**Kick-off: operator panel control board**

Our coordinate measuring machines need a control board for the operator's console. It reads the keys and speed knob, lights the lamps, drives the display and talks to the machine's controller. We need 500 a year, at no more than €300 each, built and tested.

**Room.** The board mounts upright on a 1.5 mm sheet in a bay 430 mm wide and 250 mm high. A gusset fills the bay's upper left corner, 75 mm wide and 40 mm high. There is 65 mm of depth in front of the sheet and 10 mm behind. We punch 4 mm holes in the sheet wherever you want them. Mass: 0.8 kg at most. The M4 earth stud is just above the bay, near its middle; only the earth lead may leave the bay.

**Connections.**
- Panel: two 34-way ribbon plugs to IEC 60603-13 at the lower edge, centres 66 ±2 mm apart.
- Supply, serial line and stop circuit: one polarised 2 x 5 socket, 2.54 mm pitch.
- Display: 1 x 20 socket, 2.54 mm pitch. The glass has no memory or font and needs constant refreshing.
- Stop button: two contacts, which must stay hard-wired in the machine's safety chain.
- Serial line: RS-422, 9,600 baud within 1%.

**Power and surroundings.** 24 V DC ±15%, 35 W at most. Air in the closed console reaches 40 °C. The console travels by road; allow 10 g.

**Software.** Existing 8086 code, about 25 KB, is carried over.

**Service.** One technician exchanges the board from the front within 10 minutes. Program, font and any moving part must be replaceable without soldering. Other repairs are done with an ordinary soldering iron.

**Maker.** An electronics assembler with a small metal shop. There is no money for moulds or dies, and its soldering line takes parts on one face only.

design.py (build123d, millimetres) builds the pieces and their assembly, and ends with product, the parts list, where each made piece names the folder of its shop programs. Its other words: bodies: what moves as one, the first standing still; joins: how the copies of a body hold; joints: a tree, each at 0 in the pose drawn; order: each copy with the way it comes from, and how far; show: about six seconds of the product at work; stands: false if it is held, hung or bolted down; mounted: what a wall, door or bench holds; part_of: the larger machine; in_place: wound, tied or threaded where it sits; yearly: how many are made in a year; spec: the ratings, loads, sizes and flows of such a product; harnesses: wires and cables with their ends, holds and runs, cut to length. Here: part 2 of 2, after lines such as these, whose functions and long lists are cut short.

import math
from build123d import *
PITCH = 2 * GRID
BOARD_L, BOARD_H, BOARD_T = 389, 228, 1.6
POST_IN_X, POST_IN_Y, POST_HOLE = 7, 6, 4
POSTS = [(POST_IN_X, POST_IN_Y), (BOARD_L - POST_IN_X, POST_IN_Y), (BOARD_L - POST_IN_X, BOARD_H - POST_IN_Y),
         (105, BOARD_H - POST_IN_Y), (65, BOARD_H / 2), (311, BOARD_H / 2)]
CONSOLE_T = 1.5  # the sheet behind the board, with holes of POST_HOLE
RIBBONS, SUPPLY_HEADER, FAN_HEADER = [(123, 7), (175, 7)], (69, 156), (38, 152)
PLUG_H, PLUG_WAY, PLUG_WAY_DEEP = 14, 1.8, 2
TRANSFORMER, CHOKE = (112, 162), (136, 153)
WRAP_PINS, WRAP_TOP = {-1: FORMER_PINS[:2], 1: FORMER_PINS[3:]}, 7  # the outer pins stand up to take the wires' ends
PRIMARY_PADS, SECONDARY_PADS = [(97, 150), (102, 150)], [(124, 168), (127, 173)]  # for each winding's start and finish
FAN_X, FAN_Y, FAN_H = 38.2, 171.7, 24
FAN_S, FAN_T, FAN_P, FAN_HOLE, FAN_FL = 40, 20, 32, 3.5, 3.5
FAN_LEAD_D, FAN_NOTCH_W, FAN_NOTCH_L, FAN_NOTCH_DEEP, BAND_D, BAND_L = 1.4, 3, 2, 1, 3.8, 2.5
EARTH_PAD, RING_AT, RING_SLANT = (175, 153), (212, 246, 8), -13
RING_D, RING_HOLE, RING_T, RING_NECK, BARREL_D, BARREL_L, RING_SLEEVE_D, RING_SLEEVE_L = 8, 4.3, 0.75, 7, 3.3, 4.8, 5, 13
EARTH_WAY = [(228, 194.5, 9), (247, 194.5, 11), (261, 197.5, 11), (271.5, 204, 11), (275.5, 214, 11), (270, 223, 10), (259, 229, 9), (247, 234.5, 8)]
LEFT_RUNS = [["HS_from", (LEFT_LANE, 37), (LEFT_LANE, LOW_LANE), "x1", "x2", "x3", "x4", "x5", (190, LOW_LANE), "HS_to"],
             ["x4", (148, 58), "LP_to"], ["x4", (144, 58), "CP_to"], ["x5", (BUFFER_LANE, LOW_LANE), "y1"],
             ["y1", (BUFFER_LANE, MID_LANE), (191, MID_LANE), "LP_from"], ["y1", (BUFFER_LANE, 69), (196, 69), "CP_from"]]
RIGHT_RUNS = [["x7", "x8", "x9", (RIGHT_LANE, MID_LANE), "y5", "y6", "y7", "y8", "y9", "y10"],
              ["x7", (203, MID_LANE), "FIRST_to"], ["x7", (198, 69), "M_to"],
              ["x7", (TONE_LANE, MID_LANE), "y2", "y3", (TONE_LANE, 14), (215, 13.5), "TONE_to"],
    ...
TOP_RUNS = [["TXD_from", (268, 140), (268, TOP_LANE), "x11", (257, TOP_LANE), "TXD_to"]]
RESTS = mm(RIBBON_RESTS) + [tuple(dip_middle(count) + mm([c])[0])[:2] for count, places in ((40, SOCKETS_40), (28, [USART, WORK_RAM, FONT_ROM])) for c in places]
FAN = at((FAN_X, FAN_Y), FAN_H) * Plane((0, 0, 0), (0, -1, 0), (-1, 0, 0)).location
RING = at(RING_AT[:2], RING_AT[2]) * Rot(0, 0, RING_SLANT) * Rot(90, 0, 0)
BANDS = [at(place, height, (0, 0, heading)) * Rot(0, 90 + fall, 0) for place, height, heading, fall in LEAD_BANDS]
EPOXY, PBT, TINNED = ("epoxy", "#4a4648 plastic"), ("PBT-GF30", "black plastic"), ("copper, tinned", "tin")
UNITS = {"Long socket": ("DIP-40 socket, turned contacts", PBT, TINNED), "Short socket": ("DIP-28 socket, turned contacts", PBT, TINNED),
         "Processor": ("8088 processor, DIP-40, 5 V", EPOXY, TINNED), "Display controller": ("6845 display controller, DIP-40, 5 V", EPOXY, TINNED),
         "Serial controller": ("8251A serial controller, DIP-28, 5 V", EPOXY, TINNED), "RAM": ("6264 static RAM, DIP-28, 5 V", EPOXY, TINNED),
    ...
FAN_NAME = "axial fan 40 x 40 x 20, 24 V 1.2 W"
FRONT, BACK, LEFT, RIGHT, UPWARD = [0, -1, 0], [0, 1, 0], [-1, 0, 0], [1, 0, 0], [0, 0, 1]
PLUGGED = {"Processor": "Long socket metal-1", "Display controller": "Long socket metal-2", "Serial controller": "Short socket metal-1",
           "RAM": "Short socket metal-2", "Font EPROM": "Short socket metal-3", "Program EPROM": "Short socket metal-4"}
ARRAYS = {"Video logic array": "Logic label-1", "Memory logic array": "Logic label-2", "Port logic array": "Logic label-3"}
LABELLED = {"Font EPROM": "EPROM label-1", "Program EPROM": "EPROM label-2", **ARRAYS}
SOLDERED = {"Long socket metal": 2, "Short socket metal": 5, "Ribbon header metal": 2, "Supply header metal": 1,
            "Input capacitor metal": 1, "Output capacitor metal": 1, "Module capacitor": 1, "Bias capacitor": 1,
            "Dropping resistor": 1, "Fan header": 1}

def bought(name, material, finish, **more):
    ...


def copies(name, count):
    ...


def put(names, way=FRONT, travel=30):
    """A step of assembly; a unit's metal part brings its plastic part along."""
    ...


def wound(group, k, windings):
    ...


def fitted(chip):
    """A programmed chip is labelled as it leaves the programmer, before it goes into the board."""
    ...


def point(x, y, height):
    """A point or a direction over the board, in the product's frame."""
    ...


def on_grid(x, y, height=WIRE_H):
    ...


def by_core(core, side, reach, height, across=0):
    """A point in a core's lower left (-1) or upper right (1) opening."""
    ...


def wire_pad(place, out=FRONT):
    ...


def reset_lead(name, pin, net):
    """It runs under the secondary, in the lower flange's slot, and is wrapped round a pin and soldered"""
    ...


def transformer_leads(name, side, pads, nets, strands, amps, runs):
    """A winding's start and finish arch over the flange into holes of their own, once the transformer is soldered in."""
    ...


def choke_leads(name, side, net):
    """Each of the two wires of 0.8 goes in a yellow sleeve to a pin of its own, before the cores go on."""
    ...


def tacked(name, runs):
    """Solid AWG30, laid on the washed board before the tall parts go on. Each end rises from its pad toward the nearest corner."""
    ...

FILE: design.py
# The cables for the supply, ribbon, display and stop-button headers belong to the console
HARNESSES = [
    tacked("Left modification wires", LEFT_RUNS), tacked("Right modification wires", RIGHT_RUNS), tacked("Top modification wire", TOP_RUNS),
    reset_lead("Reset start", WRAP_PINS[-1][0], "0V"), reset_lead("Reset finish", WRAP_PINS[-1][1], "RETURN"),
    transformer_leads("Primary", -1, PRIMARY_PADS, ("+24V", "DRAIN"), 1, 2.3,
                      [["coil", 33, by_core(TRANSFORMER, -1, 14, 20, -2), by_core(TRANSFORMER, -1, 22, 12, -4), "start"],
                       ["coil", 31, by_core(TRANSFORMER, -1, 13, 20, 1.5), by_core(TRANSFORMER, -1, 19, 12, 2), "finish"]]),
    transformer_leads("Secondary", 1, SECONDARY_PADS, ("SEC", "GND"), 2, 3.2,
                      [{"via": ["coil", 30, by_core(TRANSFORMER, 1, 12, 20, -3), by_core(TRANSFORMER, 1, 16, 12, -5), "start"], "cover": "twisted"},
                       {"via": ["coil", 33, by_core(TRANSFORMER, 1, 14, 20, 2), by_core(TRANSFORMER, 1, 21, 12, 0), "finish"], "cover": "twisted"}]),
    choke_leads("Choke start", 1, "PULSE"), choke_leads("Choke finish", -1, "OUT"),
    {"name": "Fan leads", "after": "Fan plug-1",  # both outer pins of the header are 0V, so the plug works either way round
     "ends": {"fan": {"on": "Fan frame-1", "by": "lead", "at": point(FAN_X - FAN_NOTCH_L / 2, FAN_Y, FAN_H + FAN_S / 2 - FAN_NOTCH_DEEP),
                      "out": FRONT, "row": UPWARD, "pitch": FAN_LEAD_D},
              "plug": {"on": "Fan header-1", "drawn": "Fan plug-1", "by": "Dupont 3", "at": on_grid(*FAN_HEADER, PITCH + PLUG_H),
                       "out": FRONT, "row": RIGHT, "fitted_in_place": True}},  # the bands go on before its housing
     "holds": {f"band{k}": {"by": f"Lead band-{k}", "at": list(band.position), "along": list(band.z_axis.direction)} for k, band in enumerate(BANDS, 1)},
     "runs": [["fan", 15, "band1", 20.5, "band2", 20.5, "band3", 22, "band4", 18, "plug"]],
     "wires": [["+24V", "fan.1", "plug.2", "AWG24 red", 0.05], ["0V", "fan.2", "plug.1", "AWG24 black", 0.05]]},
    {"name": "Earth lead", "after": "Ring terminal-1",  # the logic's functional earth, for an M4 stud of the console
     "ends": {"pad": wire_pad(EARTH_PAD),
              "ring": {"on": "Ring terminal metal-1", "drawn": "Ring terminal-1", "by": "ring M4",
                       "at": list((RING * Pos(RING_NECK + RING_SLEEVE_L, 0, BARREL_D / 2)).position), "out": list(RING.x_axis.direction)}},
     "runs": [["pad", 125, *[point(*place) for place in EARTH_WAY], "ring"]],
     "wires": [["GND", "pad.1", "ring.1", "0.75 mm2 blue", 0.25]]}]

product = {
    "name": "Operator panel control board",
    "yearly": 500,
    "pieces": {
        "Board": {"folder": "board", "material": "FR4", "finish": "#1a8562 plastic"},  # green solder mask; the machine-inserted parts belong to this piece
        "Large sink": {"folder": "large_sink", "material": "aluminium 6063-T6", "finish": "black anodised"},
        "Small sink": {"folder": "small_sink", "material": "aluminium 5052-H32", "finish": "black anodised"},
        "Fan bracket": {"folder": "fan_bracket", "material": "structural steel S355", "finish": "black paint"},  # powder
        "Primary winding": {"folder": "primary", "material": "copper winding", "finish": "copper"},
        "Secondary winding": {"folder": "secondary", "material": "copper winding", "finish": "copper"},
        "Choke winding": {"folder": "choke", "material": "copper winding", "finish": "copper"},
        **{name: bought(unit[0], *unit[1]) for name, unit in UNITS.items()},
        **{name + " metal": bought(unit[0], *unit[2]) for name, unit in UNITS.items()},
        "Module capacitor": bought("axial tantalum capacitor 100 uF 10 V", "brass, tinned", "tin"),
        "Bias capacitor": bought("axial tantalum capacitor 10 uF 25 V", "brass, tinned", "tin"),
        "Dropping resistor": bought("wirewound resistor 330 ohm 3 W, tinned leads", "copper, tinned", "#5f5c6a plastic", grams=2),
        "Coil former": bought("RM10 coil former with 5 tinned pins", "phenolic", "#7f8fe0 plastic"),  # one piece with its metal pins
        "Transformer core": bought("RM10 ferrite core half, ungapped", "ferrite", "#9a969a plastic", grams=11),
        "Choke core": bought("RM10 ferrite core half, gapped to AL 250", "ferrite", "#9a969a plastic", grams=11),
        "Core clip": bought("RM10 spring clip", "spring steel", "tin", flexible=True),
        "Insulating pad": bought("TO-220 mica insulator, greased", "mica", "#efe6d2 plastic"),
        "Insulating bush": bought("TO-220 shoulder bush M3", "PPS-GF40", "white plastic"),
        "Post": bought("dual locking board support, 6.4 high, for holes of 4", "PA6", "#f4f1e2 plastic", flexible=True),
        "Rest": bought("self-adhesive spacer 8 x 6.4", "PA6", "#f4f1e2 plastic"),
        "Fan frame": bought(FAN_NAME, "PBT-GF30", "#38363c plastic", grams=16),
        "Fan rotor": bought(FAN_NAME, "PBT-GF30", "black plastic", grams=11),
        "Fan label": bought("self-adhesive label, round 21", "polyester film", "#6f9c38 plastic"),
        "Lead band": bought("rubber binding sleeve 2.5 long, for two wires of 1.4", "rubber", "black rubber"),
        "Fan header": bought("pin header 1 x 3, 2.54", "brass", "black plastic"),  # one piece with its plastic bar
        "Fan plug": bought("crimp socket 1 x 3, 2.54, two contacts for AWG24", *PBT),  # one piece with its contacts
        **{name + " label": bought(f"self-adhesive label {size}", "paper", "white plastic")
           for name, size in (("Board", "30 x 6.5"), ("EPROM", "25 x 12.5"), ("Logic", "17 x 5"), ("Core", "13 x 9"))},
        "Sink screw": {"bought": "ISO7045 M3x12"}, "Fan screw": {"bought": "ISO7045 M3x25"}, "Foot screw": {"bought": "ISO7045 M3x8"},
        **{name + " nut": {"bought": "ISO4032 M3"} for name in ("Sink", "Fan", "Foot")},
        **{name + " spring washer": {"bought": "DIN137 M3"} for name in ("Sink", "Fan", "Foot")},
        "Foot washer": {"bought": "ISO7089 M3"},
    },
    "bodies": {"frame": ["Board-1"], "rotor": ["Fan rotor-1"]},
    "joins": [*[[c, "Board-1", "solder"] for name, count in {**SOLDERED, "Coil former": 2, "Transistor metal": 1, "Rectifier metal": 2}.items()
                for c in copies(name, count)],
              *[[chip + " metal-1", "Board-1", "solder"] for chip in ARRAYS],
              *[[chip + " metal-1", socket, "press"] for chip, socket in PLUGGED.items()],  # sprung contacts that pull out for service
              ["Fan plug-1", "Fan header-1", "press"],
              *[[c, "Board-1", "snap"] for c in copies("Post", len(POSTS))],
              *[[f"Core clip-{2 * k + n}", core, "clamp"] for k, name in enumerate(("Transformer core", "Choke core")) for n in (1, 2) for core in copies(name, 2)],
              # Varnish holds the windings, and epoxy each former to its lower core half and that to the upper one
              *[[*pair, "glue"] for pair in [("Primary winding-1", "Coil former-1"), ("Secondary winding-1", "Coil former-1"), ("Choke winding-1", "Coil former-2"),
                                             ("Transformer core-1", "Coil former-1"), ("Choke core-1", "Coil former-2"), copies("Transformer core", 2),
                                             copies("Choke core", 2), ("Core label-1", "Transformer core-2"), ("Core label-2", "Choke core-2"),
                                             ("Fan label-1", "Fan frame-1"), *[(label, chip + "-1") for chip, label in LABELLED.items()],
                                             *[(c, "Board-1") for c in copies("Rest", len(RESTS)) + ["Board label-1"]]]]],
    "joints": [{"name": "fan", "type": "hinge", "on": "frame", "moves": "rotor", "at": list(FAN.position), "axis": LEFT}],
    "harnesses": HARNESSES,
    "order": [{"put": ["Board-1"]}, *[step for chip in ARRAYS for step in fitted(chip)], *[put([c]) for name, count in SOLDERED.items() for c in copies(name, count)],
              *wound("Transformer", 1, ["Primary winding-1", "Secondary winding-1"]), *wound("Choke", 2, ["Choke winding-1"]),
              *[put([c]) for c in ("Large sink-1", "Insulating pad-1", "Transistor metal-1", "Insulating bush-1")],
              put(["Sink screw-1"], BACK), put(["Sink spring washer-1"]), put(["Sink nut-1"]),
              {"group": "rectifiers", "steps": [{"put": ["Small sink-1"]}, *[put([c], LEFT) for c in ("Insulating pad-2", "Rectifier metal-1", "Insulating bush-2", "Sink screw-2")],
                                                *[put([c], RIGHT) for c in ("Small sink-2", "Insulating pad-3", "Rectifier metal-2", "Insulating bush-3",
                                                                            "Sink spring washer-2", "Sink nut-2")]]},
              put(["@rectifiers"]),
              {"group": "fan", "steps": [{"put": ["Fan bracket-1"]}, put(["Fan frame-1", "Fan rotor-1"], LEFT), put(copies("Fan screw", 4) + ["Fan label-1"], RIGHT),
                                         put(copies("Fan spring washer", 4), LEFT), put(copies("Fan nut", 4), LEFT)]},
              put(["@fan"]), put(copies("Foot washer", 2)), put(copies("Foot screw", 2), travel=50),
              put(copies("Foot washer", 4)[2:], BACK), put(copies("Foot spring washer", 2), BACK), put(copies("Foot nut", 2), BACK),
              {"put": copies("Lead band", len(BANDS)), "in_place": "threaded"}, put(["Fan plug-1"]),
              put(copies("Post", len(POSTS)) + copies("Rest", len(RESTS)), BACK), put(["Ring terminal metal-1"]),
              *[step for chip in PLUGGED for step in fitted(chip)], put(["Board label-1"])],
    "show": [{"light": True, "seconds": 1}, {"move": {"fan": 2880}, "seconds": 5, "steady": True}],
    "stands": False,
    "mounted": copies("Post", len(POSTS)),
    "part_of": "operator console of a coordinate measuring machine",
    "spec": {"volts": 24, "watts": 28, "size": [BOARD_L, None, None], "grams": 600,
             "mates": [*[[c, "IEC 60603-13 plug, 34 ways"] for c in copies("Ribbon header", 2)], ["Supply header-1", "polarised friction-lock socket 2 x 5 at 2.54"],
                       ["Board-1", "display socket 1 x 20 at 2.54"], *[[c, f"sheet {CONSOLE_T} with a bore of {POST_HOLE}"] for c in copies("Post", len(POSTS))]]},
}
